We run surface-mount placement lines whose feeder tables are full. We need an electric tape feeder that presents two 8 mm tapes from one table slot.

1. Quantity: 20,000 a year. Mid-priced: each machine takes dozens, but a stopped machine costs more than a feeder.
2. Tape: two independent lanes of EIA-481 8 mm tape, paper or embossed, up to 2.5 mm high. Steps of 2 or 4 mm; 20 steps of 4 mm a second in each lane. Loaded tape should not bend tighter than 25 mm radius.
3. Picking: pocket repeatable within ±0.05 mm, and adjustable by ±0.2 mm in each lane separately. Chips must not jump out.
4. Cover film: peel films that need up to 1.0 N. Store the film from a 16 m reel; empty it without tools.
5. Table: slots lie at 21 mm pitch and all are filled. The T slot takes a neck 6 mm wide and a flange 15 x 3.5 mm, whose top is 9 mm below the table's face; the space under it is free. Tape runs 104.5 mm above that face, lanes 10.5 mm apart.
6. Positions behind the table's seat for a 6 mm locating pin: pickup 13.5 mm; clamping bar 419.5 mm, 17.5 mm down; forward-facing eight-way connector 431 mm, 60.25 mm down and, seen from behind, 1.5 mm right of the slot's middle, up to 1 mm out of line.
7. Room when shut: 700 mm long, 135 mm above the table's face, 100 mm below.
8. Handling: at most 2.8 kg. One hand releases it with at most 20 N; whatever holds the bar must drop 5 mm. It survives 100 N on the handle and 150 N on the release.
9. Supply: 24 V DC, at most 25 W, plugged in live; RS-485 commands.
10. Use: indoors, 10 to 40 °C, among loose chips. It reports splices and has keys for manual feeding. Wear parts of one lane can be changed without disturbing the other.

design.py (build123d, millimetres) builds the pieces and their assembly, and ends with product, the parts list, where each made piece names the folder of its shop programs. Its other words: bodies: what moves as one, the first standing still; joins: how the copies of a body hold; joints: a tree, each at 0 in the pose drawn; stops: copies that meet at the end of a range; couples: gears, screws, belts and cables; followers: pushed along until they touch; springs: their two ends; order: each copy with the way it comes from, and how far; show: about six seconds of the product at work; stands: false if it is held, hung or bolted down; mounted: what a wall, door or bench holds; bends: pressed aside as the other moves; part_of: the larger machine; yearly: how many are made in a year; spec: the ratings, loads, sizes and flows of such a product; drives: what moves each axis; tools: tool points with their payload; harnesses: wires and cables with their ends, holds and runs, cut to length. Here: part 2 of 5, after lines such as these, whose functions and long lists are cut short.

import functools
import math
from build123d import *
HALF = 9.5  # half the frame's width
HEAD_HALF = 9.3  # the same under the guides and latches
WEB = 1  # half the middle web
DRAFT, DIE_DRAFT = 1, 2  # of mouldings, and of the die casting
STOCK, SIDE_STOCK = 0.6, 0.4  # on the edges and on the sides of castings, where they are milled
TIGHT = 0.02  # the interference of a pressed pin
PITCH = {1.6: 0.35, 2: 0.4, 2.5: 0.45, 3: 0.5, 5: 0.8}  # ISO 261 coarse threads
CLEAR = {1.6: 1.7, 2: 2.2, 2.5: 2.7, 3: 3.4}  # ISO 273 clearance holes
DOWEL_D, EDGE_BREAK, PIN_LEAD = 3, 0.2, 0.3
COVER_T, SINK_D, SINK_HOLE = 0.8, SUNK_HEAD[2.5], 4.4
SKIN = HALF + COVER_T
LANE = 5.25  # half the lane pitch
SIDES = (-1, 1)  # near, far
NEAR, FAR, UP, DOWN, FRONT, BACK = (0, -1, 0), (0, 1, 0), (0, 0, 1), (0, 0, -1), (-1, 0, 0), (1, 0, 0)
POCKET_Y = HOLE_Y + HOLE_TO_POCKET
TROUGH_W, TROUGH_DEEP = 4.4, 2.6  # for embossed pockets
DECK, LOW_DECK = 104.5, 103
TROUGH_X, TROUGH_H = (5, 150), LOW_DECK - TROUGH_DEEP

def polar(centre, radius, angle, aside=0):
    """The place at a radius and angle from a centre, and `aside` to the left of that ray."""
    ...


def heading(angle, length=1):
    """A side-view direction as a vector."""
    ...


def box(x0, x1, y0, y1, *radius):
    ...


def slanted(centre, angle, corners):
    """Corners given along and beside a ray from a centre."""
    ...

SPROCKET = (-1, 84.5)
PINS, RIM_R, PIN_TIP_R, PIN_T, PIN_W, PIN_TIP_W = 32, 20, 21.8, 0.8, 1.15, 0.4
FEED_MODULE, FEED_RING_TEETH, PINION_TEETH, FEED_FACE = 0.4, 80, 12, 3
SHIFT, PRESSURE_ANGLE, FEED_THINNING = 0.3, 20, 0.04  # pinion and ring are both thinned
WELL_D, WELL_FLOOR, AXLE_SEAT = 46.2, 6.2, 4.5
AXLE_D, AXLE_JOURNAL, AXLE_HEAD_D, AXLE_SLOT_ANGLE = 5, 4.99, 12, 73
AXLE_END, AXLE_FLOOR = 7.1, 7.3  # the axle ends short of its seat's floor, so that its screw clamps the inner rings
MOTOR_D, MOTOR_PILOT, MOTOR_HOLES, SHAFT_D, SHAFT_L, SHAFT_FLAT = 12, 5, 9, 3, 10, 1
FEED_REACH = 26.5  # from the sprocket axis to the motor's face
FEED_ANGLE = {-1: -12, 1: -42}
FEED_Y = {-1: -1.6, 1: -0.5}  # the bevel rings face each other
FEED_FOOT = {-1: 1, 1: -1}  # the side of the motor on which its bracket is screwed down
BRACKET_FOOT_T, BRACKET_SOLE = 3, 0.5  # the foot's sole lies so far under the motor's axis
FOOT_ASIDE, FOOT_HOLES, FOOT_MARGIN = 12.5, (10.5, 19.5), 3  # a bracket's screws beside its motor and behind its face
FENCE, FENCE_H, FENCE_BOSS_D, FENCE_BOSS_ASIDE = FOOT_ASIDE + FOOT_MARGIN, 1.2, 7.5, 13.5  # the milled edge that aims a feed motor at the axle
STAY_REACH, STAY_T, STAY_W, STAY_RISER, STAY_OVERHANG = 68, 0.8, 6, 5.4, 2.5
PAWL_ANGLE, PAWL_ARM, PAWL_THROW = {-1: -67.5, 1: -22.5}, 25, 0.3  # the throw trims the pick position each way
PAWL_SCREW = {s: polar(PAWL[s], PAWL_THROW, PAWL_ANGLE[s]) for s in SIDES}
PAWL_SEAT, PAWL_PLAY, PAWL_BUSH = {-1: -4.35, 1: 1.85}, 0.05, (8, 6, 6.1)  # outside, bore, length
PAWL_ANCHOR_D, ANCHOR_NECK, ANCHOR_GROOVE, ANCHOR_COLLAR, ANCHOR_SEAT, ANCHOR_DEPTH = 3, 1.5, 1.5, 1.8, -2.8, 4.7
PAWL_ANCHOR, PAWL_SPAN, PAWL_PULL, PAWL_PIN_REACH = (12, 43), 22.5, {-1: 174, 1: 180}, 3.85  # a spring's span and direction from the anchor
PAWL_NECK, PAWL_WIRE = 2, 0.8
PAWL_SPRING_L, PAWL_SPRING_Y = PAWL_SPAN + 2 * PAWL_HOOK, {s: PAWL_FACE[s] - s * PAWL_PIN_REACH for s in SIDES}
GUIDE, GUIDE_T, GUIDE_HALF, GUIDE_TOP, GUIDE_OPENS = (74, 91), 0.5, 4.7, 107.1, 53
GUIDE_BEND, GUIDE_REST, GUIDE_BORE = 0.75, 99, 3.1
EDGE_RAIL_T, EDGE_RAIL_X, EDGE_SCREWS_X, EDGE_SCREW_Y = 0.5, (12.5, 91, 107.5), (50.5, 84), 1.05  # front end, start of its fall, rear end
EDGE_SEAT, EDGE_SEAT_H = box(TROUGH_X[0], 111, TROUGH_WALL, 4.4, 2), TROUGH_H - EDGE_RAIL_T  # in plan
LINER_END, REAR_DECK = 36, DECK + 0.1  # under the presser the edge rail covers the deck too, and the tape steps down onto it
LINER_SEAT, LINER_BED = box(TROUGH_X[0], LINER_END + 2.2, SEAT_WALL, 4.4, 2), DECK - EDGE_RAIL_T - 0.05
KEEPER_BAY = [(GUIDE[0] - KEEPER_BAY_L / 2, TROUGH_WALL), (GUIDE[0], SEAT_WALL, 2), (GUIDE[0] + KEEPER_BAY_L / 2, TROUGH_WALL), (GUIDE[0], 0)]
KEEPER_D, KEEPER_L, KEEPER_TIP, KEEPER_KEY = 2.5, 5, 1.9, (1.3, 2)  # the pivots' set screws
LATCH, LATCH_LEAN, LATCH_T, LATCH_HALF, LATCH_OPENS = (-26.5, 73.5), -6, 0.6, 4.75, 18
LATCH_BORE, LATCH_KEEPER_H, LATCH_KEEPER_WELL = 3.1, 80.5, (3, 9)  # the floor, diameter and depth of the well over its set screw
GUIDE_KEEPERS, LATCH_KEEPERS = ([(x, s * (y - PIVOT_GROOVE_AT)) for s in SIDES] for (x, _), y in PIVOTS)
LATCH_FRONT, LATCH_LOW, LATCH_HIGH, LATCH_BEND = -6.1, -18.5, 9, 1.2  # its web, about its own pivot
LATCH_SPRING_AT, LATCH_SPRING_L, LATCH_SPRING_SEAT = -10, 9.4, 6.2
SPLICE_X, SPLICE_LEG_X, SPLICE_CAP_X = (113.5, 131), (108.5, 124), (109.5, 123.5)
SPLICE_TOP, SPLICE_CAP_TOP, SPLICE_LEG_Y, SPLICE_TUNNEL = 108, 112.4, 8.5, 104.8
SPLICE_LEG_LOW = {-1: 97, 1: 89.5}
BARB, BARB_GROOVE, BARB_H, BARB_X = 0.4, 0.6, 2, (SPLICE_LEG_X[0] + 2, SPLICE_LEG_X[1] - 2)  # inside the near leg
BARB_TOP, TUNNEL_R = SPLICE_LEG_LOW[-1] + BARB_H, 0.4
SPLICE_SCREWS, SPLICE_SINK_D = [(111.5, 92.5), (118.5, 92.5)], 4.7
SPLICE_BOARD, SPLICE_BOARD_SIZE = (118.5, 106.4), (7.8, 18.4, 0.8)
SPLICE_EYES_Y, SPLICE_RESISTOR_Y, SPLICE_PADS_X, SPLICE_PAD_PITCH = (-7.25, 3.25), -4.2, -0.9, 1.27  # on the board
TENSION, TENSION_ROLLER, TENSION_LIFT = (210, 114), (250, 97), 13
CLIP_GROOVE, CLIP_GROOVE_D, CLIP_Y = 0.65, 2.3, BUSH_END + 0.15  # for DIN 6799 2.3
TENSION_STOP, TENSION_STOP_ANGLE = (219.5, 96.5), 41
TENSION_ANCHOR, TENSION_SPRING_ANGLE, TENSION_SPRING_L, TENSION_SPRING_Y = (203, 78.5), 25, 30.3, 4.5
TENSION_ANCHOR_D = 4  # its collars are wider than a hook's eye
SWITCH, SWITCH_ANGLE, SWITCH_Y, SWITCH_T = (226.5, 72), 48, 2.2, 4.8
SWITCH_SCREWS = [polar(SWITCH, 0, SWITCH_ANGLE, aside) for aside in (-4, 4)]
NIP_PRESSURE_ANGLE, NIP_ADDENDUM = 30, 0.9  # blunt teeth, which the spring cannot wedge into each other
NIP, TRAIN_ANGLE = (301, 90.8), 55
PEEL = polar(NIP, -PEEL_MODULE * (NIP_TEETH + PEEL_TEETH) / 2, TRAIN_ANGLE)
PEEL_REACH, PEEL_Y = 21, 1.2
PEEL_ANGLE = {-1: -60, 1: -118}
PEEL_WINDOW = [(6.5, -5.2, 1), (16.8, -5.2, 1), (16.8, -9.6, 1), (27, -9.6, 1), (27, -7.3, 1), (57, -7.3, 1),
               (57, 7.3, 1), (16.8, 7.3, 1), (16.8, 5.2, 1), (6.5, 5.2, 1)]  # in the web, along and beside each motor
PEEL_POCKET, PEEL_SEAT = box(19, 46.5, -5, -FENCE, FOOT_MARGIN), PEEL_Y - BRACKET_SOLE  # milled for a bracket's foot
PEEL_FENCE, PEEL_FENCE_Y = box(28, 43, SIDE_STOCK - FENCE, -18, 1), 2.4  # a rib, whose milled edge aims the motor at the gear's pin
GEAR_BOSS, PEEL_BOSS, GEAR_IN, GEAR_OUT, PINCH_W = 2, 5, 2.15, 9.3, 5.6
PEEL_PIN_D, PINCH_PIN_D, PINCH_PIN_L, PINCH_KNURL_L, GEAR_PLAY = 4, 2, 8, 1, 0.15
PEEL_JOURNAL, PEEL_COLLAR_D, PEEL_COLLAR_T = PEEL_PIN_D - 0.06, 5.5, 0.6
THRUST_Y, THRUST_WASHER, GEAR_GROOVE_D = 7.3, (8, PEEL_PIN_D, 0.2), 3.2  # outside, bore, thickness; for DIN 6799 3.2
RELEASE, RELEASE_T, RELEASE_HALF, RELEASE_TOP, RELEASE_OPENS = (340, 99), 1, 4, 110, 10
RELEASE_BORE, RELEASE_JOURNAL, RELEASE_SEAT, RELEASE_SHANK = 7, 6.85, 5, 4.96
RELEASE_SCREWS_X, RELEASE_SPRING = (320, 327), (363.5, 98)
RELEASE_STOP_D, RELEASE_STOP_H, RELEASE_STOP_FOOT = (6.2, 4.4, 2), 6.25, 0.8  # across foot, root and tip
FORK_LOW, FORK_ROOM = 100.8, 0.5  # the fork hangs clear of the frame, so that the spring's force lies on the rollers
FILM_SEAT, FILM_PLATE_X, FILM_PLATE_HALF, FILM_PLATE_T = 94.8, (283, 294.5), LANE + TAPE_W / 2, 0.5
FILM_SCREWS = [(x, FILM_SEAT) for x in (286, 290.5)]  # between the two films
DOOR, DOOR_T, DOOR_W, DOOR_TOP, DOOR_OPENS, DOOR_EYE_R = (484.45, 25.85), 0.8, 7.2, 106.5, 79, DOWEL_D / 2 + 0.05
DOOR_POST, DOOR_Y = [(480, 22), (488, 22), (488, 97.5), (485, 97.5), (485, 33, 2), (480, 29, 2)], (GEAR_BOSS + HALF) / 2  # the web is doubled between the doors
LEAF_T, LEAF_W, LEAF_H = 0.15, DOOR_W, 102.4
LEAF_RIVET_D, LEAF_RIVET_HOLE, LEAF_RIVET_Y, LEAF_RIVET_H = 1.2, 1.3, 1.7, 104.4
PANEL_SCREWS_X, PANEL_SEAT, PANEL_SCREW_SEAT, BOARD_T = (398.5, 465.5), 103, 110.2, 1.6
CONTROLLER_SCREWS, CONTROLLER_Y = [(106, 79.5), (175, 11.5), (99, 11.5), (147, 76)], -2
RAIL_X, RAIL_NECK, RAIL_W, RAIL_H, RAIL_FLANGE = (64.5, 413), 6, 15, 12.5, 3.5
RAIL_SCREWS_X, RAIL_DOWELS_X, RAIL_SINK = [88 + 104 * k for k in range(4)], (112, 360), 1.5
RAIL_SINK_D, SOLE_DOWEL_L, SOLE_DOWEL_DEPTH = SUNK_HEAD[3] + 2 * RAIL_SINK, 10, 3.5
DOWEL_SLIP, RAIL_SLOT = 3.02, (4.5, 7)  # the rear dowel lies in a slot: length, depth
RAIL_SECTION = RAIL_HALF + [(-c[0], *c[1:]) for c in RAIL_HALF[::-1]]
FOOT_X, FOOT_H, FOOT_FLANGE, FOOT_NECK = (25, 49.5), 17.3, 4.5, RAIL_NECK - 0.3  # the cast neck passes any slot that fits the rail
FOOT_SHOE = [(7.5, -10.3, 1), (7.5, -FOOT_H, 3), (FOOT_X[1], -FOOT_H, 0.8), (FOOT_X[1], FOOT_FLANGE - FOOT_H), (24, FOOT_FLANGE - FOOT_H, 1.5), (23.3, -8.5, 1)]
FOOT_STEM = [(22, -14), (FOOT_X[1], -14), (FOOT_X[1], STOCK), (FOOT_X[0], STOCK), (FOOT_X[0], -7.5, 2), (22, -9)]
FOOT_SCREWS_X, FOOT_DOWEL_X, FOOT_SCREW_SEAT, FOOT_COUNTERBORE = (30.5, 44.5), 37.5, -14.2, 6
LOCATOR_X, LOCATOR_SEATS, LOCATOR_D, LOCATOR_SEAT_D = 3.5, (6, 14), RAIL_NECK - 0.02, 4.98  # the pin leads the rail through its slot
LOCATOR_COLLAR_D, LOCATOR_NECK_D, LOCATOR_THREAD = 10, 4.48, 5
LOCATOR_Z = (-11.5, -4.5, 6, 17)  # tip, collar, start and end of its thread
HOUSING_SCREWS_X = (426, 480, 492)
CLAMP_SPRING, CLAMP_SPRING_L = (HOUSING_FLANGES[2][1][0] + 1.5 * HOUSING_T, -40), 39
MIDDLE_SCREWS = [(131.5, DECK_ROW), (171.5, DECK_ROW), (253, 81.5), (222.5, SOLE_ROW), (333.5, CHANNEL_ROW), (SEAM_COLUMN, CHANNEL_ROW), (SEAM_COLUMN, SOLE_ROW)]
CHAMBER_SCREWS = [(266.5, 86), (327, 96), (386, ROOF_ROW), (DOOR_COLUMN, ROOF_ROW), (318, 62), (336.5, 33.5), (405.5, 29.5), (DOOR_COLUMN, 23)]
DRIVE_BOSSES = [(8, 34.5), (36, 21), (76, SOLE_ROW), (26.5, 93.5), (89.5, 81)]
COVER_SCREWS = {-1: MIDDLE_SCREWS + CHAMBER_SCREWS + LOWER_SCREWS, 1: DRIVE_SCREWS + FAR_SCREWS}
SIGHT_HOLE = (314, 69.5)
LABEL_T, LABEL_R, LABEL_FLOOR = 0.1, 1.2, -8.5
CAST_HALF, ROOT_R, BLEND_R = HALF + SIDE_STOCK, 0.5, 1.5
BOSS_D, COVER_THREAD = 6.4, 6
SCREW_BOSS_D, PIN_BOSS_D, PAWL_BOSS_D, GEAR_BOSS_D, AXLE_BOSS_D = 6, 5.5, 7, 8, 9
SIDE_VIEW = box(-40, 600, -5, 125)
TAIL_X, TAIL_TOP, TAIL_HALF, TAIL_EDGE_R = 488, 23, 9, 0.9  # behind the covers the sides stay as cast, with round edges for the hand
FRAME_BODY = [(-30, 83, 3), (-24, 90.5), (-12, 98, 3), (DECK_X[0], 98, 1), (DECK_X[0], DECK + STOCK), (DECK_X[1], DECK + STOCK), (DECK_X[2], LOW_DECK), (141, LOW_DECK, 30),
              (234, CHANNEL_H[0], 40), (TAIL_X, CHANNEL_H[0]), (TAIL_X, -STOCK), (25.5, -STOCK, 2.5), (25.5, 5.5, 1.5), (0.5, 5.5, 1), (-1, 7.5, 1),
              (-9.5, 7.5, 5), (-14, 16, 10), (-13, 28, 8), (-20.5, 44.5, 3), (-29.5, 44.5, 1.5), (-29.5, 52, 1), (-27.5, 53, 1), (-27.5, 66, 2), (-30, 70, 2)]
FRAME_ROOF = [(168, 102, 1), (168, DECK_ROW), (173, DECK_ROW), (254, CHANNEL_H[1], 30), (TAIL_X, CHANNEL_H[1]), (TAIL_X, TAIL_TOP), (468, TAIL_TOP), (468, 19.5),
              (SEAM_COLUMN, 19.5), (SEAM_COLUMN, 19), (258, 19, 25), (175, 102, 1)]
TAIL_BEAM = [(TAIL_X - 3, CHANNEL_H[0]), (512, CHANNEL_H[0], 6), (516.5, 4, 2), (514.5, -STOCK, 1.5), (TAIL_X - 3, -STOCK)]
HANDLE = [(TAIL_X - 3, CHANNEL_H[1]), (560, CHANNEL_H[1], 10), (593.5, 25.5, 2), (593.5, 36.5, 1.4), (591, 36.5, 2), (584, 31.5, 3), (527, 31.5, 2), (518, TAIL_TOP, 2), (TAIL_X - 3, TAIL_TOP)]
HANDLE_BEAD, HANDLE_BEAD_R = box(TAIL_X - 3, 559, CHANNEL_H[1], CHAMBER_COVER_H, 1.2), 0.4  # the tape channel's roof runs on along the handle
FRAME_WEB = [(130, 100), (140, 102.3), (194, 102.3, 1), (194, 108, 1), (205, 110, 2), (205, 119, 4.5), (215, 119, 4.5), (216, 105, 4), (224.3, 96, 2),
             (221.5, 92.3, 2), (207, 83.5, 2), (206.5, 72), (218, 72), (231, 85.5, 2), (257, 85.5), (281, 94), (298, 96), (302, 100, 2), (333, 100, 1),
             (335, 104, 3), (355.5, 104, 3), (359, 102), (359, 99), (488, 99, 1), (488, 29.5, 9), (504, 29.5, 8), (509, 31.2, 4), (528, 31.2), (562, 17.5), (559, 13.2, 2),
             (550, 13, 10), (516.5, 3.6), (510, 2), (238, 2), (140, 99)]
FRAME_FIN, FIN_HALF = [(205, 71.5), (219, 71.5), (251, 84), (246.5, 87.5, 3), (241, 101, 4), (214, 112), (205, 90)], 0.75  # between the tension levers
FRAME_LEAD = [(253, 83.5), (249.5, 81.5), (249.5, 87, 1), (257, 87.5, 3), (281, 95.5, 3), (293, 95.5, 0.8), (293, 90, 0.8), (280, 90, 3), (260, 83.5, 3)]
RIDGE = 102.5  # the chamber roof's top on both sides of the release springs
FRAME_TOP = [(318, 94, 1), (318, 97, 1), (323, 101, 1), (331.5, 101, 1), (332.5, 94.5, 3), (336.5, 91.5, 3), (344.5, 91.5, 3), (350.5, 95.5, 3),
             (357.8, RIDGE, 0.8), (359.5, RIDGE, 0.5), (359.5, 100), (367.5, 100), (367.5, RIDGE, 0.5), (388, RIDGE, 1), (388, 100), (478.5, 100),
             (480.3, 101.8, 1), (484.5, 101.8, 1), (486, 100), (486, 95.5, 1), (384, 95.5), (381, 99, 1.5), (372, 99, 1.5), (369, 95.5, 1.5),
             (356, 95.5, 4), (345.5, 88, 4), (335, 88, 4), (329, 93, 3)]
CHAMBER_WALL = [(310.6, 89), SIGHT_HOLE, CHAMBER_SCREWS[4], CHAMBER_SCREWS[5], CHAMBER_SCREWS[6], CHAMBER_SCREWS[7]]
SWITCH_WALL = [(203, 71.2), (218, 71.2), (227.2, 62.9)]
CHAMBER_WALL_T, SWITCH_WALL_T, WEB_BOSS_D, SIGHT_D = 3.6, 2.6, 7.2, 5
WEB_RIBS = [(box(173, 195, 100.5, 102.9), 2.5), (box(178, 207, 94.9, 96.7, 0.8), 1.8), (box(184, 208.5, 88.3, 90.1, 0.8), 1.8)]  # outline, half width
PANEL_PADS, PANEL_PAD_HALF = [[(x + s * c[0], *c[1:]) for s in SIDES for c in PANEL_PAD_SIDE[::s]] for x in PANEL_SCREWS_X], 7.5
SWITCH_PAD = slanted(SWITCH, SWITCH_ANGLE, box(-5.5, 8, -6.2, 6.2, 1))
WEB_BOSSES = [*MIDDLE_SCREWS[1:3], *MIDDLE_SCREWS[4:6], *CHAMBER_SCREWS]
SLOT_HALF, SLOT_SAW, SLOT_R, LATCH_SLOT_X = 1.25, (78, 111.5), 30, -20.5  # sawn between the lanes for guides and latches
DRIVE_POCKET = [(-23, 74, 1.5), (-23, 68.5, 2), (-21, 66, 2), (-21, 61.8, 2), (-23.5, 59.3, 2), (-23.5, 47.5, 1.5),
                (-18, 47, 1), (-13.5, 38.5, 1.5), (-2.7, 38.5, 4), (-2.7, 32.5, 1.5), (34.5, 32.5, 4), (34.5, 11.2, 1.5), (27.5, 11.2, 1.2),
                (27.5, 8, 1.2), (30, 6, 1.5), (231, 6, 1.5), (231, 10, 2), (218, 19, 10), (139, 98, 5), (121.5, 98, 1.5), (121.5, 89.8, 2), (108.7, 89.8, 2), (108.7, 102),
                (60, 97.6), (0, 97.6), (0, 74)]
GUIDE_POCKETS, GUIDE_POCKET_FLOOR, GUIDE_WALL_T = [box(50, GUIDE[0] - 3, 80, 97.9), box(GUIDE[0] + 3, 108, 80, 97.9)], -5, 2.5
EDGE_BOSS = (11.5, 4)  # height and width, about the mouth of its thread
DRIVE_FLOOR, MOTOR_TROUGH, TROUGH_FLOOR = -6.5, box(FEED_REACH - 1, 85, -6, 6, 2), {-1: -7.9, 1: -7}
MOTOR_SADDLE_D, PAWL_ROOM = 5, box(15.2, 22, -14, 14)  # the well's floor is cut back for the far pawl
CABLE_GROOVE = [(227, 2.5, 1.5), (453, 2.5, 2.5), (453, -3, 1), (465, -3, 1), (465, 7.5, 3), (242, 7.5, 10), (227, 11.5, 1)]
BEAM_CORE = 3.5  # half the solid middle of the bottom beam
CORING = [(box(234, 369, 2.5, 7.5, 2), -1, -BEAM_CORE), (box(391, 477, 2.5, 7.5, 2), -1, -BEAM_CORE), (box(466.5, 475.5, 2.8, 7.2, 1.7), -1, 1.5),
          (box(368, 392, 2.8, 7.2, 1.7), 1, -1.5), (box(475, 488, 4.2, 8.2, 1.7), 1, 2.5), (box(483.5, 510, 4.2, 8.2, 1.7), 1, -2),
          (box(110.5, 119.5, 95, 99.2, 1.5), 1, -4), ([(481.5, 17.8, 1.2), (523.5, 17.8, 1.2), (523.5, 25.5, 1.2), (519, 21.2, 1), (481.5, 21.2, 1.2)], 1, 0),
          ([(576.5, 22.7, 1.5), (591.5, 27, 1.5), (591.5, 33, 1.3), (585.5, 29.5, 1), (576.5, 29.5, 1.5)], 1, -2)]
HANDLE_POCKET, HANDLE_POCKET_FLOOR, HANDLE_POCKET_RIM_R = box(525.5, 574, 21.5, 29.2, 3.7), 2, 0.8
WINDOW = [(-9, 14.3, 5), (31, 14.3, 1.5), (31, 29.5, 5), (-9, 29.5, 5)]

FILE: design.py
HEAD_FACE = [(-40, -5), (83, -5), (83, 85), (86.5, 92.5), (108, 108), (-40, 108)]
HEAD_RECESS = [(-12, 68), (-13.5, 62, 3), (-14.5, 53, 4), (-23, 42), (-18, 20), (-8, 15), (28, 15), (37, 15.5, 1.5), (37, 66, 4), (18, 67.5), (10, 75)]
HEAD_RECESS_FLOOR = -8.7
LABEL_RECESS = [(100.5, 97, 1), (94.5, 92, 2), (94.5, 80.5, 2), (104, 77, 2), (110, 67, 8), (106, 54, 5), (82, 54.5, 1), (82, 6, 2), (211.5, 6, 1.5),
                (128, 89.5, 8), (103.5, 90, 1), (103, 95, 1)]
DATUM_HOLE, DATUM_D, SPOT_HOLES = (-7, 34), 4.5, [(89.5, 88), (-16.5, 62)]
CORED_LEAD = (2.6, 7.5)  # diameter and depth, from each side, of the holes for the guides' pins
# wire ways
RAMP_CROSSING, RAMP_ANGLE, RAMP_WALLS, RAMP_SLOT_L = (210, 47), 45, (-11.7, 11.7), 36
PLUG_W, PLUG_T, PLUG_VEE = 14, 4, 1.2
PLUG_NOTCH = (PLUG_T + 3.4, PLUG_W + 0.4)  # across and along its wall
RAMP_SLOT = slanted(RAMP_CROSSING, RAMP_ANGLE, box(-RAMP_SLOT_L / 2, RAMP_SLOT_L / 2, 0.5 - PLUG_W / 2, PLUG_W / 2 - 0.5, 1))
CHAMBER_CROSSING, CHAMBER_CROSSING_ANGLE = (327, 47.8), 33
PANEL_CABLE_X, FLAT_CABLE_W, FLAT_CABLE_FLOOR = 415.75, 8, 0.4
PANEL_NOTCH = box(PANEL_CABLE_X - 5, PANEL_CABLE_X + 5, 93, 103, 1)
FLAT_CABLE_ANGLE, FLAT_CABLE_ASIDE = 24, -3.8  # its way through the film chamber, and its place across the ramp's slot
FLAT_CABLE_WAY = [polar(CHAMBER_CROSSING, -9, FLAT_CABLE_ANGLE), (PANEL_CABLE_X, 87), (PANEL_CABLE_X, 96)]
SWITCH_WIRE_HOLE, SWITCH_WIRE_HOLE_D, SPLICE_LEADS_X = (245, 62), 9, SPLICE_BOARD[0] + SPLICE_PADS_X
GROMMET_SEAT, GROMMET_SLOT, GROMMET_SQUEEZE = 89.35, (5, 3), 0.08  # the slot lies along the lanes
GROMMET_BORE, GROMMET_FLANGE, GROMMET_FLANGE_T, GROMMET_L = (4.2, 2.2), (7, 5), 1, 13.5
SHIELD_T, SHIELD_WING, SHIELD_TONGUE_W, SHIELD_PLAY = 0.2, (7.8, 11), 12.6, 0.2  # a wing's reach along and beside the slot
SHIELD_END, LID_END = 8.7, 11  # the near shield ends at the ramp's walls, the far lid under their plugs
SHIELD_SEAT = slanted(RAMP_CROSSING, RAMP_ANGLE, box(*[s * (reach + SHIELD_PLAY) for reach in SHIELD_WING for s in SIDES], 1))
CABLE_SHIELD = (polar(CHAMBER_CROSSING, 53, FLAT_CABLE_ANGLE), 80, 14)  # middle, length, height
PLUGS = [(polar(RAMP_CROSSING, along, RAMP_ANGLE), RAMP_ANGLE) for along in RAMP_WALLS] + [(CHAMBER_CROSSING, CHAMBER_CROSSING_ANGLE)]

FEED_FEET = {s: [polar(SPROCKET, FEED_REACH + back, FEED_ANGLE[s], FEED_FOOT[s] * FOOT_ASIDE) for back in FOOT_HOLES] for s in SIDES}
FEED_BOSSES = {s: [polar(SPROCKET, FEED_REACH + back, FEED_ANGLE[s], FEED_FOOT[s] * FENCE_BOSS_ASIDE) for back in FOOT_HOLES] for s in SIDES}
FENCE_ENDS = (FEED_REACH + FOOT_HOLES[0] - FENCE_BOSS_D / 2, FEED_REACH + FOOT_HOLES[1] + FENCE_BOSS_D / 2)
STAY_FEET, SADDLES = ({s: polar(SPROCKET, STAY_REACH, FEED_ANGLE[s], aside) for s in SIDES} for aside in (-FOOT_ASIDE, 0))
FEED_SEAT, SADDLE_SEAT = ({s: FEED_Y[s] - drop for s in SIDES} for drop in (BRACKET_SOLE, MOTOR_D / 2))
PEEL_FEET = {s: [polar(PEEL, PEEL_REACH + back, PEEL_ANGLE[s], -FOOT_ASIDE) for back in FOOT_HOLES] for s in SIDES}

# faces milled right across the frame's top (from x, to x, h): tape deck, the bed of the edge rails' flanges, the film plate's seat, room for the forks, and the panel's seats
TOP_SEATS = [(5, 100, REAR_DECK), (10, LINER_END + 0.2, LINER_BED), (276, 295, FILM_SEAT), (320, 332.5, FORK_LOW - FORK_ROOM), *[(x - 5, x + 5, PANEL_SEAT) for x in PANEL_SCREWS_X]]
# slots along the middle of its top (middle, length, depth): the grommet's, and a shallow one behind the release springs
TOP_SLOTS, TOP_SLOT_W = [((SPLICE_LEADS_X, LOW_DECK), GROMMET_SLOT[0], 14), ((376, RIDGE), 10, 1)], GROMMET_SLOT[1]
NUT_SEAT = box(LOCATOR_X - 8, LOCATOR_X + 8, LOCATOR_SEATS[1], 24, 3)
LEG_SEATS = {s: box(SPLICE_LEG_X[0] - 0.2, SPLICE_LEG_X[1] + 0.2, SPLICE_LEG_LOW[s] - 0.9, 108, 2) for s in SIDES}
# its holes by the way that they open: kind, size, level of the mouth, depth, places
FRAME_HOLES = {
    NEAR: [("flat", 10, AXLE_SEAT - STOCK, STOCK, [SPROCKET]), ("seat", AXLE_D, AXLE_SEAT, AXLE_FLOOR - AXLE_SEAT, [SPROCKET]),
           ("drill", 2, -HALF, 1.3, SPOT_HOLES), ("tap", 2, -HALF, 5, SPLICE_SCREWS),
           ("sink", SINK_HOLE, -HALF, 0, COVER_SCREWS[-1]), ("tap", 2.5, -HALF, COVER_THREAD, COVER_SCREWS[-1]), ("tap", 2.5, -PEEL_SEAT, 7, PEEL_FEET[-1]),
           ("ream", DOWEL_D, -HALF, 20, [GUIDE, LATCH])],
    FAR: [("drill", CLEAR[2], SWITCH_Y, 5, SWITCH_SCREWS), ("drill", CLEAR[2.5], HALF, 6, [SPROCKET]),
          ("drill", 2.05, HALF, 20, DRIVE_BOSSES[-1:]),
          ("sink", SINK_HOLE, HALF, 0, COVER_SCREWS[1]), ("sink", SINK_D, HALF, 0, [SPROCKET]), ("tap", 2, SPLICE_LEG_Y, 5, SPLICE_SCREWS),
          ("tap", 2.5, HALF, COVER_THREAD, COVER_SCREWS[1]), ("tap", 2.5, PEEL_SEAT, 7, PEEL_FEET[1]),
          ("tap", 2.5, CONTROLLER_Y, 8, CONTROLLER_SCREWS[:2]), ("tap", 2.5, CONTROLLER_Y, 4.2, CONTROLLER_SCREWS[2:]),
          *[("flat", SCREW_BOSS_D, seat[s] + SIDE_STOCK, SIDE_STOCK, [places[s]]) for s in SIDES for seat, places in ((FEED_SEAT, STAY_FEET), (SADDLE_SEAT, SADDLES))],
          *[("tap", 2.5, FEED_SEAT[s], depth, places) for s in SIDES for depth, places in ((10, FEED_FEET[s]), (5, [STAY_FEET[s]]))],
          ("seat", PAWL_ANCHOR_D - TIGHT, ANCHOR_SEAT, ANCHOR_DEPTH, [PAWL_ANCHOR]), ("ream", TENSION_ANCHOR_D - TIGHT, WEB, 3, [TENSION_ANCHOR]),
          *[("flat", PAWL_BOSS_D + 1, PAWL_SEAT[s] + SIDE_STOCK, SIDE_STOCK, [PAWL_SCREW[s]]) for s in SIDES], *[("tap", 2, PAWL_SEAT[s], 6, [PAWL_SCREW[s]]) for s in SIDES],
          ("ream", RELEASE_SEAT, WEB, 3, [RELEASE]), ("ream", DOWEL_D - TIGHT, GEAR_BOSS, 5, [TENSION, TENSION_STOP, NIP, DOOR]),
          ("flat", PEEL_COLLAR_D + 0.5, GEAR_BOSS, PEEL_COLLAR_T, [PEEL]), ("ream", PEEL_PIN_D, GEAR_BOSS, 5, [PEEL])],
    DOWN: [("flat", LOCATOR_COLLAR_D + 1, LOCATOR_SEATS[0] - STOCK, STOCK, [(LOCATOR_X, 0)]), ("ream", LOCATOR_THREAD, LOCATOR_SEATS[0], 10, [(LOCATOR_X, 0)]),
           ("tap", 3, 0, 7.5, [(x, 0) for x in (*FOOT_SCREWS_X, *RAIL_SCREWS_X, *HOUSING_SCREWS_X)]),
           ("ream", DOWEL_D - TIGHT, 0, SOLE_DOWEL_DEPTH + 0.5, [(x, 0) for x in (FOOT_DOWEL_X, *RAIL_DOWELS_X)])],
    UP: [("flat", 6.5, RELEASE_SPRING[1] + 5, 5 + RELEASE_STOP_FOOT, [(RELEASE_SPRING[0], s * LANE) for s in SIDES]),
         ("tap", 1.6, EDGE_SEAT_H, 4.2, [(x, s * LANE + EDGE_SCREW_Y) for x in EDGE_SCREWS_X for s in SIDES]),
         ("flat", LATCH_KEEPER_WELL[0], LATCH_KEEPER_H + LATCH_KEEPER_WELL[1], LATCH_KEEPER_WELL[1], LATCH_KEEPERS),
         ("tap", KEEPER_D, LATCH_KEEPER_H, LATCH_KEEPER_H - LATCH[1] - 0.5, LATCH_KEEPERS), ("tap", KEEPER_D, EDGE_SEAT_H, EDGE_SEAT_H - GUIDE[1] - 0.5, GUIDE_KEEPERS),
         ("tap", 2, FILM_SEAT, 4.2, [(x, 0) for x, _ in FILM_SCREWS]), ("tap", 2.5, PANEL_SEAT, 5.5, [(x, 0) for x in PANEL_SCREWS_X])],
}
DRILL_POINT, JIG_DRILL_POINT, REAMING_STOCK, REAMER_ROOM = 140, 118, 0.2, 0.5

# standard parts: kind, diameter and length; screws and nuts in metal are set with medium threadlocker
DOWEL, COUNTERSUNK, CAP, PAN, GRUB, NUT, CLIP, RIVET = "ISO2338 ", "ISO10642 M", "ISO4762 M", "ISO7045 M", "ISO4026 M", "ISO4032 M", "DIN6799 ", "RIVET "
STANDARD = {
    "Sole dowel": (DOWEL, DOWEL_D, SOLE_DOWEL_L), "Tension stop pin": (DOWEL, DOWEL_D, 6),
    "Nip pin": (DOWEL, DOWEL_D, 18), "Door pin": (DOWEL, DOWEL_D, 18),
    "Rail screw": (COUNTERSUNK, 3, 16), "Sprocket screw": (COUNTERSUNK, 2.5, 6), "Splice screw": (COUNTERSUNK, 2, 6), "Housing cover screw": (COUNTERSUNK, 2, 6),
    "Cover screw": (COUNTERSUNK, 2.5, 6), "Pawl screw": (CAP, 2, 10), "Foot screw": (CAP, 3, 20), "Motor screw": (CAP, 1.6, 4), "Housing screw": (CAP, 3, 6),
    "Bracket screw": (PAN, 2.5, 8), "Stay screw": (PAN, 2.5, 5), "Switch screw": (PAN, 2, 16), "Fork screw": (PAN, 2, 6), "Film plate screw": (PAN, 2, 4), "Panel screw": (PAN, 2.5, 12),
    "Board screw": (PAN, 2.5, 5), "Support screw": (PAN, 1.6, 4), "Locating nut": (NUT, LOCATOR_THREAD), "Switch nut": (NUT, 2), "E-clip": (CLIP, CLIP_GROOVE_D),
    "Pivot screw": (GRUB, KEEPER_D, KEEPER_L), "Gear clip": (CLIP, GEAR_GROOVE_D), "Leaf rivet": (RIVET, LEAF_RIVET_D, round(DOOR_T + LEAF_T, 2)),
}

# coil springs: wire, outside diameter, active coils, and free and fitted length, hooks included
SPRINGS = {
    "pawl": (PAWL_WIRE, 4.3, 17, 20, PAWL_SPRING_L),
    "latch": (0.7, 6, 4.5, 12.8, LATCH_SPRING_L),
    "tension": (0.35, 4, 30, 18, TENSION_SPRING_L),
    "release": (0.6, 6, 6, 15.5, RELEASE_TOP - RELEASE_T - RELEASE_SPRING[1]),
    "clamp": (1, 8, 15, 27.5, CLAMP_SPRING_L),
}


# ================================================================ sketch helpers
def outline(corners):
    """A face in XY, facing +Z, through corners (x, y) or (x, y, radius)."""
    points = [Vector(c[0], c[1]) for c in corners]
    turns = []
    for k, (p, corner) in enumerate(zip(points, corners)):
        a, b = (points[k - 1] - p).normalized(), (points[(k + 1) % len(points)] - p).normalized()
        if len(corner) == 2:
            turns.append([p])
            continue
        half = math.acos(a.dot(b)) / 2
        run = corner[2] / math.tan(half)
        turns.append([p + a * run, p + (a + b).normalized() * corner[2] * (1 / math.sin(half) - 1), p + b * run])
    return joined(turns)


def joined(turns):
    """A face in XY, facing +Z, from single points and three-point arcs with straight lines between them."""
    edges = []
    for turn, following in zip(turns, turns[1:] + turns[:1]):
        if len(turn) == 3:
            edges.append(Edge.make_three_point_arc(*turn))
        if Vector(turn[-1]) != Vector(following[0]):
            edges.append(Edge.make_line(turn[-1], following[0]))
    face = Face(Wire(edges))
    return face if face.normal_at().Z > 0 else joined([turn[::-1] for turn in turns[::-1]])


def strip(path, t, r):
    """The corners of a strip t thick along a middle line, with inside radius r at its bends."""
    points = [Vector(*p) for p in path]
    ways = [(b - a).normalized() for a, b in zip(points, points[1:])]
    sides = {1: [], -1: []}
    for p, a, b in zip(points, ways[:1] + ways, ways + ways[-1:]):
        mitre = Vector(-a.Y - b.Y, a.X + b.X) * (t / 2 / (1 + a.dot(b)))
        turn = a.cross(b).Z
        for s, corners in sides.items():
            q = p + mitre * s
            corners.append((q.X, q.Y) if abs(turn) < 1e-6 else (q.X, q.Y, r if turn * s > 0 else r + t))
    return sides[-1] + sides[1][::-1]


def about(origin, corners):
    """Side-view places, measured from a piece's own origin."""
    return [(c[0] - origin[0], c[1] - origin[1], *c[2:]) for c in corners]


def facing(y, way=1, place=(0, 0), angle=0):
    """The plane at y whose normal is +y or -y, with its x axis at an angle in the side view."""
    c, s = polar((0, 0), 1, angle)
    return Plane((place[0], y, place[1]), x_dir=(c, 0, s), z_dir=(0, way, 0))


def profile(corners, y):
    """A side-view outline at y, facing +y."""
    return facing(y) * outline([(c[0], -c[1], *c[2:]) for c in corners])


def plan(corners, z):
    return Plane.XY.offset(z) * outline(corners)


def discs(places, d, y):
    """Circles at side-view places at y, facing +y."""
    return [facing(y, 1, p) * Face(Wire.make_circle(d / 2)) for p in places]


def rounds(places, d, z):
    """Circles at plan places at height z, facing up."""
    return [Pos(*p, z) * Face(Wire.make_circle(d / 2)) for p in places]


def turned(corners):
    """Half a section (radius, z), to revolve about Z."""
    return Plane.XZ * outline(corners)


def hexagon(flats, z):
    return plan([polar((0, 0), flats / math.sqrt(3), 60 * k) for k in range(6)], z)


def between(first, second):
    """The solid between two like outlines, with a flat, conical or ruled face from each edge to its twin."""
    faces = [first, second]
    for a, b in zip(first.edges(), second.edges()):
        if a.geom_type == GeomType.LINE:
            faces.append(Face(Wire.make_polygon([a @ 0, a @ 1, b @ 1, b @ 0])))
        elif (b.arc_center - a.arc_center).cross(first.normal_at()).length < 1e-5:
            axis = Axis(a.arc_center, (a @ 0 - a.arc_center).cross(a % 0))
            faces.append(Face.revolve(Edge.make_line(a @ 0, b @ 0), math.degrees(a.length / a.radius), axis))
        else:
            faces.append(Face.make_surface_from_curves(a, b))
    return Solid(Shell(faces))


def drafted(shape, y0, y1, tip=0):
    """A side-view outline or face drawn from y0 to y1, narrowing by the die's draft; `tip` rounds its end."""
    face = Pos(0, y0, 0) * Rot(90, 0, 0) * (shape if isinstance(shape, Face) else outline(shape))
    prism = Solid.extrude(face, (0, y1 - y0, 0))
    body = prism.draft(prism.faces().filter_by(Axis.Y, reverse=True), facing(y0, y1 - y0), DIE_DRAFT)
    return body.fillet(tip, body.edges().group_by(Axis.Y)[-(y1 > y0)]) if tip else body


def kinks(sketch, way):
    """The sharp inside (1) or outside (-1) corners of a sketch."""
    places = [b @ 0 for face in sketch.faces() for edges in (wire.order_edges() for wire in face.wires()) for a, b in zip(edges[-1:] + edges, edges)
              if (a % 1).get_angle(b % 0) > 1 and face.is_inside(b @ 0 + (a % 1 - b % 0).normalized() * 0.05 * way)]
    return [vertex for vertex in sketch.vertices() if any((Vector(vertex) - place).length < 1e-4 for place in places)]


def cones(places, d, y0, y1, angle=DIE_DRAFT):
    """Bosses, cored holes or countersinks: d across at y0, narrowing toward y1."""
    length = abs(y1 - y0)
    return [Solid.make_cone(d / 2, d / 2 - length * math.tan(math.radians(angle)), length, facing(y0, 1 if y1 > y0 else -1, p)) for p in places]


def pilot(kind, d, depth):
    """Diameter and full depth of the drilled hole for a tap, a reamer, or a reamed seat with a flat floor."""
    if kind == "tap":
        return round(d - PITCH[d], 2), depth + 1.6 * PITCH[d]
    return (round(d - REAMING_STOCK, 1), depth + REAMER_ROOM) if kind in ("ream", "seat") else (d, depth)


def hole(kind, d, depth, angle=DRILL_POINT):
    """A hole as its tools leave it, from z = 0 down."""
    if kind == "sink":
        return Solid.revolve(turned([(0, 0), (d / 2, 0), (0, -d / 2)]), 360, Axis.Z)
    drill, full = pilot(kind, d, depth)
    point = 0 if kind in ("flat", "seat") else drill / 2 / math.tan(math.radians(angle / 2))
    step = [(drill / 2, -depth), (drill / 2, -full)] if drill < d else []
    return Solid.revolve(turned([(0, 0), (d / 2, 0), (d / 2, -depth), *step, (0, -full - point)]), 360, Axis.Z)


def mouth(way, level, place):
    """A hole's place in the side view or the plan, as a point."""
    return (place[0], level, place[1]) if way[1] else (*place, level)


def bow_tie(t, w):
    """The section of a wire plug, t thick and w between the vees that the ends of its wall engage."""
    half = [(t / 2, w / 2 + PLUG_VEE * t / PLUG_T), (0, w / 2, 0.8), (-t / 2, w / 2 + PLUG_VEE * t / PLUG_T)]
    return half + [(-c[0], -c[1], *c[2:]) for c in half]


def flange(p, q, y, t, reach, radius=None):
    """A square bend on the edge p to q of a sheet t thick whose middle is at y (metal to the left), and its leg to y = reach."""
    along = Vector(q[0] - p[0], 0, q[1] - p[1])
    out = Vector(along.Z, 0, -along.X).normalized()
    plane = Plane((p[0], y, p[1]), x_dir=out, z_dir=out.cross(Vector(0, 1, 0)))
    r = radius or t
    return Solid.extrude(plane * outline(strip([(-0.1, 0), (r + t / 2, 0), (r + t / 2, reach - y)], t, r)), along)


def spring_tab(p, q, y, t, spring_y, notch, radius=None):
    """A flange with a half-round notch in each edge, for the hook of a spring at y = spring_y."""
    out = (q[1] - p[1], 0, p[0] - q[0])
    leg = flange(p, q, y, t, spring_y + math.copysign(notch + 1.2 * t, spring_y - y), radius)
    return leg - [Solid.make_cylinder(notch, 3 * t, Plane((x, spring_y, h), x_dir=FAR, z_dir=out)) for x, h in (p, q)]


def flank(m, teeth, shift, backlash, angle=PRESSURE_ANGLE, addendum=1):
    """(radius, half angle of the tooth) at the root, and at the foot, middle and tip of the involute."""
    alpha, pitch = math.radians(angle), m * teeth / 2
    base, root, tip = pitch * math.cos(alpha), pitch - m * (addendum + 0.25 - shift), pitch + m * (addendum + shift)
    at_base = (m * (math.pi / 2 + 2 * shift * math.tan(alpha)) - backlash) / (2 * pitch) + math.tan(alpha) - alpha
    foot = max(base, root + 0.2 * m)

    def half(radius):
        roll = math.acos(min(base / radius, 1))
        return math.degrees(at_base - math.tan(roll) + roll)

    return [(radius, half(radius)) for radius in (root, foot, (foot + tip) / 2, tip)]


def spur(m, teeth, thinning, first, z):
    """The outline of a moulded spur gear with round roots, at height z, with a tooth at the angle `first`."""
    (root, _), *curve = flank(m, teeth, 0, thinning, NIP_PRESSURE_ANGLE, NIP_ADDENDUM)
    pitch, (foot, half) = 360 / teeth, curve[0]
    trough = [(foot, half), (root, pitch / 2), (foot, pitch - half)]
    tooth = [[(r, -a) for r, a in curve], curve[::-1], trough]
    return Plane.XY.offset(z) * joined([[polar((0, 0), r, first + k * pitch + a) for r, a in arc] for k in range(teeth) for arc in tooth])


def bevel_point(m, teeth, mate, rise):
    """(radius, z) on a bevel gear's back cone, `rise` above the pitch circle; the apex is the origin."""
    cone = math.atan2(teeth, mate)
    return (m * teeth / 2 + rise * math.cos(cone), -m * mate / 2 + rise * math.sin(cone))


def bevel_gap(m, teeth, mate, shift, backlash, inner, outer, round_root=False):
    """One tooth space of a straight bevel gear, on +x, between two fractions of the cone distance. A ring's flanks are flat."""
    cone = math.atan2(teeth, mate)
    virtual = teeth / math.cos(cone)
    root, foot, middle, tip = [Vector(*polar((-m * virtual / 2, 0), r, 180 / virtual - a)) for r, a in flank(m, virtual, shift, backlash)]
    upper = [[tip + (tip - root) * 0.2], [root]] if teeth > mate else [[tip + Vector(m / 2, 0)], [tip, middle, foot], [root]]
    section = upper + [[Vector(p.X, -p.Y) for p in turn[::-1]] for turn in upper[::-1]]
    if round_root:
        section[1:-1] = [[foot, Vector(root.X, 0), Vector(foot.X, -foot.Y)]]
    ray, outward = Vector(m * teeth / 2, 0, -m * mate / 2), (math.cos(cone), 0, math.sin(cone))
    return between(*[Plane(ray * k, x_dir=outward, z_dir=ray) * joined([[p * k for p in turn] for turn in section]) for k in (inner, outer)])


def bevel_ring(m, teeth, face, apex, base, trim=0):
    """Half the section of a bevel ring's blank, standing on z = base under its apex."""
    r, z = bevel_point(m, teeth, PINION_TEETH, m * (1 - SHIFT))
    inner, outer = m * teeth / 2 - face, m * teeth / 2 - trim
    return turned([(inner, base), (outer, base), (outer, apex + z * outer / r), (inner, apex + z * inner / r)])

# ================================================================ frame, rail and foot
def frame_walls():
    """The walls that stand on both sides of the web, with their bosses blended in."""
    with BuildSketch(mode=Mode.PRIVATE) as walls:
        add([outline(corners) for corners in (FRAME_ROOF, FRAME_LEAD, FRAME_TOP, strip(CHAMBER_WALL, CHAMBER_WALL_T, 4), strip(SWITCH_WALL, SWITCH_WALL_T, 1),
                                              strip([SIGHT_HOLE, CHAMBER_SCREWS[4]], WEB_BOSS_D - 1, 0))])
        with Locations(*WEB_BOSSES):
            Circle(WEB_BOSS_D / 2)
        with Locations(SIGHT_HOLE):
            Circle(SIGHT_D / 2 + 2)
        fillet(kinks(walls.sketch_local, 1), 1)
    return walls.sketch.faces()


def drive_room():
    """The room of feed motors, pawls and controller, with the drive cover's bosses blended into its walls."""
    with BuildSketch(mode=Mode.PRIVATE) as room:
        add(outline(DRIVE_POCKET))
        with Locations(*DRIVE_BOSSES, MIDDLE_SCREWS[0], MIDDLE_SCREWS[3]):
            Circle(BOSS_D / 2, mode=Mode.SUBTRACT)
        with Locations(DRIVE_BOSSES[3]):
            Rectangle(BOSS_D - 1, 2 * BOSS_D, align=(Align.CENTER, Align.MIN), mode=Mode.SUBTRACT)
        for centre, radius in ((SPROCKET, RIM_R), (SLOT_SAW, SLOT_R + GUIDE_WALL_T)):
            with Locations(centre):
                Circle(radius, mode=Mode.SUBTRACT)
        add(outline(slanted(SPROCKET, PAWL_ANGLE[1], PAWL_ROOM)))
        fillet(kinks(room.sketch_local, -1) + kinks(room.sketch_local, 1), BLEND_R)
    return room.sketch.face()


def guide_pockets():
    """The coring on both sides of the rib that carries the guides' pins, with a boss for the edge rails' rear screws."""
    with BuildSketch(mode=Mode.PRIVATE) as pockets:
        add([outline(corners) for corners in GUIDE_POCKETS])
        with Locations(SLOT_SAW):
            Circle(SLOT_R - 0.5, mode=Mode.INTERSECT)
        with Locations((EDGE_SCREWS_X[1], EDGE_SEAT_H)):
            SlotOverall(*EDGE_BOSS, rotation=90, mode=Mode.SUBTRACT)
        fillet(kinks(pockets.sketch_local, -1), BLEND_R)
    return pockets.sketch.faces()


def plate(corners, half):
    """A side-view outline from y = -half to half."""
    return Solid.extrude(profile(corners, -half), (0, 2 * half, 0))


def roots(part, *levels):
    """The rings where the bosses last added to a part stand on floors at these y."""
    return [edge for edge in part.edges(Select.LAST) if edge.is_closed and any(abs(edge.center().Y - y) < 0.001 for y in levels)]


def rims(part, y):
    """The inner outlines of a part's faces at -y and y."""
    return [edge for face in part.faces() if abs(abs(face.center().Y) - y) < 0.001 for wire in face.inner_wires() for edge in wire.edges()]


def frame_tail():
    """The handle with its finger pockets and beads, and the lip that leads the tapes in."""
    with BuildPart(mode=Mode.PRIVATE) as tail:
        add([drafted(corners, 0, s * TAIL_HALF, TAIL_EDGE_R) for corners in (HANDLE, TAIL_BEAM) for s in SIDES])
        add([drafted(HANDLE_POCKET, s * CAST_HALF, s * HANDLE_POCKET_FLOOR, BLEND_R) for s in SIDES], mode=Mode.SUBTRACT)
        fillet(rims(tail, TAIL_HALF), HANDLE_POCKET_RIM_R)
        add([drafted(HANDLE_BEAD, 0, s * HALF, HANDLE_BEAD_R) for s in SIDES])
    return tail.solids()


@functools.cache
def frame_casting():
    """The frame as it leaves the die, which parts at y = 0."""
    walls = [*frame_tail(), *[drafted(shape, 0, s * CAST_HALF) for shape in (FRAME_BODY, *frame_walls()) for s in SIDES]]
    ribs = [plate(corners, half) for corners, half in ((SWITCH_PAD, SWITCH_Y), (FRAME_FIN, FIN_HALF), (DOOR_POST, GEAR_BOSS), *WEB_RIBS)]
    peel_fences = [drafted(slanted(PEEL, PEEL_ANGLE[s], PEEL_FENCE), s * WEB, s * PEEL_FENCE_Y) for s in SIDES]
    panel_pads = [drafted(corners, 0, s * PANEL_PAD_HALF) for corners in PANEL_PADS for s in SIDES]
    motor_troughs = [drafted(slanted(SPROCKET, FEED_ANGLE[s], MOTOR_TROUGH), DRIVE_FLOOR, TROUGH_FLOOR[s]) for s in SIDES]
    motor_saddles = [boss for s in SIDES for boss in cones([SADDLES[s]], MOTOR_SADDLE_D, TROUGH_FLOOR[s], SADDLE_SEAT[s] + SIDE_STOCK)]
    motor_bosses = [boss for s in SIDES for places, d, high in ((FEED_BOSSES[s], FENCE_BOSS_D, FENCE_H), ([STAY_FEET[s]], SCREW_BOSS_D, SIDE_STOCK))
                    for boss in cones(places, d, DRIVE_FLOOR, FEED_SEAT[s] + high)]
    pawl_bosses = [boss for s in SIDES for boss in cones([PAWL_SCREW[s]], PAWL_BOSS_D, PAWL_SEAT[s] + SIDE_STOCK, DRIVE_FLOOR, -DIE_DRAFT)]
    shield_seats = [drafted(SHIELD_SEAT, s * WEB, s * (WEB - SHIELD_T)) for s in SIDES]
    motor_windows = [plate(slanted(PEEL, PEEL_ANGLE[s], PEEL_WINDOW), WEB) for s in SIDES]
    coring = [drafted(shape, s * CAST_HALF, floor, ROOT_R) for shape, s, floor in (*CORING, *[(face, 1, GUIDE_POCKET_FLOOR) for face in guide_pockets()])]
    cored_holes = [pin for place, d in ((DATUM_HOLE, DATUM_D), (SIGHT_HOLE, SIGHT_D)) for s in SIDES for pin in cones([place], d, s * CAST_HALF, 0)]
    cored_holes += [pin for s in SIDES for pin in cones([GUIDE], CORED_LEAD[0], s * CAST_HALF, s * (CAST_HALF - CORED_LEAD[1]))]
    recesses = [drafted(HEAD_RECESS, -CAST_HALF, HEAD_RECESS_FLOOR), drafted(LABEL_RECESS, -CAST_HALF, LABEL_FLOOR)]
    plug_notches = [drafted(slanted(*plug, bow_tie(*PLUG_NOTCH)), CAST_HALF, WEB) for plug in PLUGS]
    flat_cable_way = [drafted(strip(FLAT_CABLE_WAY, FLAT_CABLE_W, 2), WEB, FLAT_CABLE_FLOOR), drafted(PANEL_NOTCH, CAST_HALF, FLAT_CABLE_FLOOR)]
    with BuildPart() as casting:
        # middle web; head, ramp, bottom beam, tail and walls on both its sides, with their roots rounded
        extrude(profile(SIDE_VIEW, 0), WEB, both=True)
        add(walls)
        fillet(rims(casting, WEB), ROOT_R)
        # the web's own outline; the roots stop at the wires' slot
        extrude(profile(FRAME_WEB, 0), 2 * WEB, both=True, mode=Mode.INTERSECT)
        add(plate(RAMP_SLOT, 2 * WEB), mode=Mode.SUBTRACT)
        add(walls)
        add(ribs + peel_fences + panel_pads)
        # bosses for the peel gears and motors
        add([boss for s in SIDES for boss in cones([PEEL, NIP], GEAR_BOSS_D, 0, s * GEAR_BOSS) + cones(PEEL_FEET[s], SCREW_BOSS_D, 0, -s * PEEL_BOSS)])
        fillet(roots(casting, -WEB, WEB), ROOT_R)
        # far side: drive room and cable groove; coring on both sides
        add([drafted(drive_room(), CAST_HALF, DRIVE_FLOOR, ROOT_R), *motor_troughs, drafted(CABLE_GROOVE, CAST_HALF, BEAM_CORE, ROOT_R), *coring], mode=Mode.SUBTRACT)
        # near side: sprocket well and shallow recesses; window and holes, cored from both sides
        add([*cones([SPROCKET], WELL_D, -CAST_HALF, WELL_FLOOR), *recesses, *[drafted(WINDOW, s * CAST_HALF, 0) for s in SIDES], *cored_holes], mode=Mode.SUBTRACT)
        # bosses for controller, pawls, sprocket axle and feed motors
        add([*cones(CONTROLLER_SCREWS, SCREW_BOSS_D, DRIVE_FLOOR, CONTROLLER_Y), *pawl_bosses,
             *cones([PAWL_ANCHOR], PIN_BOSS_D, DRIVE_FLOOR, ANCHOR_SEAT), *cones([SPROCKET], AXLE_BOSS_D, WELL_FLOOR, AXLE_SEAT - STOCK), *motor_bosses, *motor_saddles])
        fillet(roots(casting, DRIVE_FLOOR, WELL_FLOOR), ROOT_R)
        # ways through the web and the walls, for peel motors and wires
        add([*motor_windows, plate(RAMP_SLOT, WEB), *shield_seats, *cones([SWITCH_WIRE_HOLE], SWITCH_WIRE_HOLE_D, WEB, -WEB), *plug_notches, *flat_cable_way], mode=Mode.SUBTRACT)
    return casting.part


def make_frame():
    slots = [profile(box(0, SLOT_SAW[0], GUIDE_REST, 110), 0), *discs([SLOT_SAW], 2 * SLOT_R, 0), profile(box(-40, LATCH_SLOT_X, 40, 100), 0)]
    rail_seat = (outline(EDGE_SEAT) + outline(LINER_SEAT) + outline(KEEPER_BAY)).face()
    feed_seats = [Solid.extrude(profile(slanted(SPROCKET, FEED_ANGLE[s], box(*FENCE_ENDS, 0, FEED_FOOT[s] * FENCE)), FEED_SEAT[s]), (0, FENCE_H, 0)) for s in SIDES]
    peel_seats = [Solid.extrude(profile(slanted(PEEL, PEEL_ANGLE[s], PEEL_POCKET), s * PEEL_SEAT), (0, s * PEEL_FENCE_Y, 0)) for s in SIDES]
    barb_groove = facing(-SPLICE_LEG_Y, 1, (sum(BARB_X) / 2, BARB_TOP - BARB_H / 2)) * SlotCenterToCenter(BARB_X[1] - BARB_X[0], BARB_H).face()
    with BuildPart() as frame:
        add(frame_casting())
        # both sides, the head's near face and the seats of the splice sensor's legs
        add([Solid.extrude(profile(corners, s * y), (0, 2 * s, 0)) for s in SIDES for corners, y in ((SIDE_VIEW, HALF), (LEG_SEATS[s], SPLICE_LEG_Y))]
            + [Solid.extrude(profile(HEAD_FACE, -HEAD_HALF), NEAR)], mode=Mode.SUBTRACT)
        # right across: sole, nut seat, and the seats on top
        extrude([profile(corners, -SKIN) for corners in (box(20, 520, -2, 0), NUT_SEAT, *[box(x0, x1, h, h + 3) for x0, x1, h in TOP_SEATS])], 2 * SKIN, mode=Mode.SUBTRACT)
        # slots and far-side reliefs for guides and latches; troughs for the tapes' pockets
        add([Solid.extrude(Pos(0, y, 0) * slot, (0, 2 * SLOT_HALF, 0)) for slot in slots for y in (-SLOT_HALF, HEAD_HALF)]
            + [Solid.extrude(profile(box(*TROUGH_X, TROUGH_H, 108), s * LANE + POCKET_Y - TROUGH_W / 2), (0, TROUGH_W, 0)) for s in SIDES], mode=Mode.SUBTRACT)
        # seats of the edge rails, and of the motors' brackets with their fences; groove for the splice sensor's barb
        extrude([Pos(0, s * LANE, EDGE_SEAT_H) * rail_seat for s in SIDES], GUIDE_TOP - EDGE_SEAT_H, mode=Mode.SUBTRACT)
        add([*feed_seats, *peel_seats, Solid.extrude(barb_groove, (0, BARB_GROOVE, 0))], mode=Mode.SUBTRACT)
        for (x, h), length, depth in TOP_SLOTS:
            with BuildSketch(Plane((x, 0, h))):
                SlotOverall(length, TOP_SLOT_W)
            extrude(amount=-depth, mode=Mode.SUBTRACT)
        # holes, and the seats of the latch springs
        add([Plane(mouth(way, level, place), z_dir=way) * hole(kind, d, depth) for way, rows in FRAME_HOLES.items() for kind, d, level, depth, places in rows for place in places]
            + [latch_spring_plane(s) * Rot(180, 0, 0) * hole("drill", LATCH_SPRING_SEAT, LATCH_SPRING_L, JIG_DRILL_POINT) for s in SIDES], mode=Mode.SUBTRACT)
    return frame.part


def latch_spring_plane(s):
    x, h = polar(LATCH, LATCH_FRONT + LATCH_T, LATCH_LEAN, LATCH_SPRING_AT)
    return Plane((x, s * LANE, h), z_dir=heading(LATCH_LEAN))


def make_rail():
    """The T rail that slides in the feeder table's slot; its origin is the top of its front end."""
    screws, (front, rear) = ([(x - RAIL_X[0], 0) for x in xs] for xs in (RAIL_SCREWS_X, RAIL_DOWELS_X))
    with BuildPart() as rail:
        extrude(Plane.YZ * outline(RAIL_SECTION), RAIL_X[1] - RAIL_X[0])
        extrude(rounds(screws, CLEAR[3], 0), -RAIL_H, mode=Mode.SUBTRACT)
        add([Plane((x, y, -RAIL_H), z_dir=DOWN) * hole("sink", RAIL_SINK_D, 0) for x, y in screws], mode=Mode.SUBTRACT)
        extrude(rounds([front], DOWEL_SLIP, 0), -RAIL_H, mode=Mode.SUBTRACT)
        with BuildSketch():
            with Locations(rear):
                SlotOverall(RAIL_SLOT[0], DOWEL_SLIP)
        extrude(amount=-RAIL_SLOT[1], mode=Mode.SUBTRACT)
    return rail.part


def foot_casting():
    with BuildPart() as casting:
        for corners, width in ((FOOT_SHOE, RAIL_W), (FOOT_STEM, FOOT_NECK)):
            extrude(profile(about((FOOT_DOWEL_X, 0), corners), -width / 2), width)
        fillet(casting.edges(Select.NEW).filter_by(Plane.XZ).filter_by(Axis.Z, reverse=True), ROOT_R)
    return casting.part


def make_foot():
    """Leads the rail through the table's slot; its toe wedges under the table's front stop."""
    screws = [(x - FOOT_DOWEL_X, 0) for x in FOOT_SCREWS_X]
    with BuildPart() as foot:
        add(foot_casting())
        split(bisect_by=Plane.XY, keep=Keep.BOTTOM)
        extrude(rounds(screws, CLEAR[3], 0) + rounds([(0, 0)], DOWEL_SLIP, 0), -FOOT_H, mode=Mode.SUBTRACT)
        extrude(rounds(screws, FOOT_COUNTERBORE, FOOT_SCREW_SEAT), -FOOT_H, mode=Mode.SUBTRACT)
    return foot.part


def make_locating_pin():
    """Its collar bears under the frame's nose at z = 0; above its ground seat the shank is M5."""
    r, rim, seat, neck, crest = (d / 2 for d in (LOCATOR_D, LOCATOR_COLLAR_D, LOCATOR_SEAT_D, LOCATOR_NECK_D, LOCATOR_THREAD))
    (tip, collar, thread, end), pitch = LOCATOR_Z, PITCH[LOCATOR_THREAD]
    with BuildPart() as pin:
        revolve(turned([(0, tip), (r - 0.6, tip), (r, tip + 1), (r, collar), (rim, collar + 1, 0.3), (rim, 0, 0.3), (seat, 0), (seat, thread), (neck, thread),
                        (neck, thread + pitch), (crest, thread + pitch), (crest, end - 0.5), (crest - 0.5, end), (0, end)]), Axis.Z)
    return pin.part
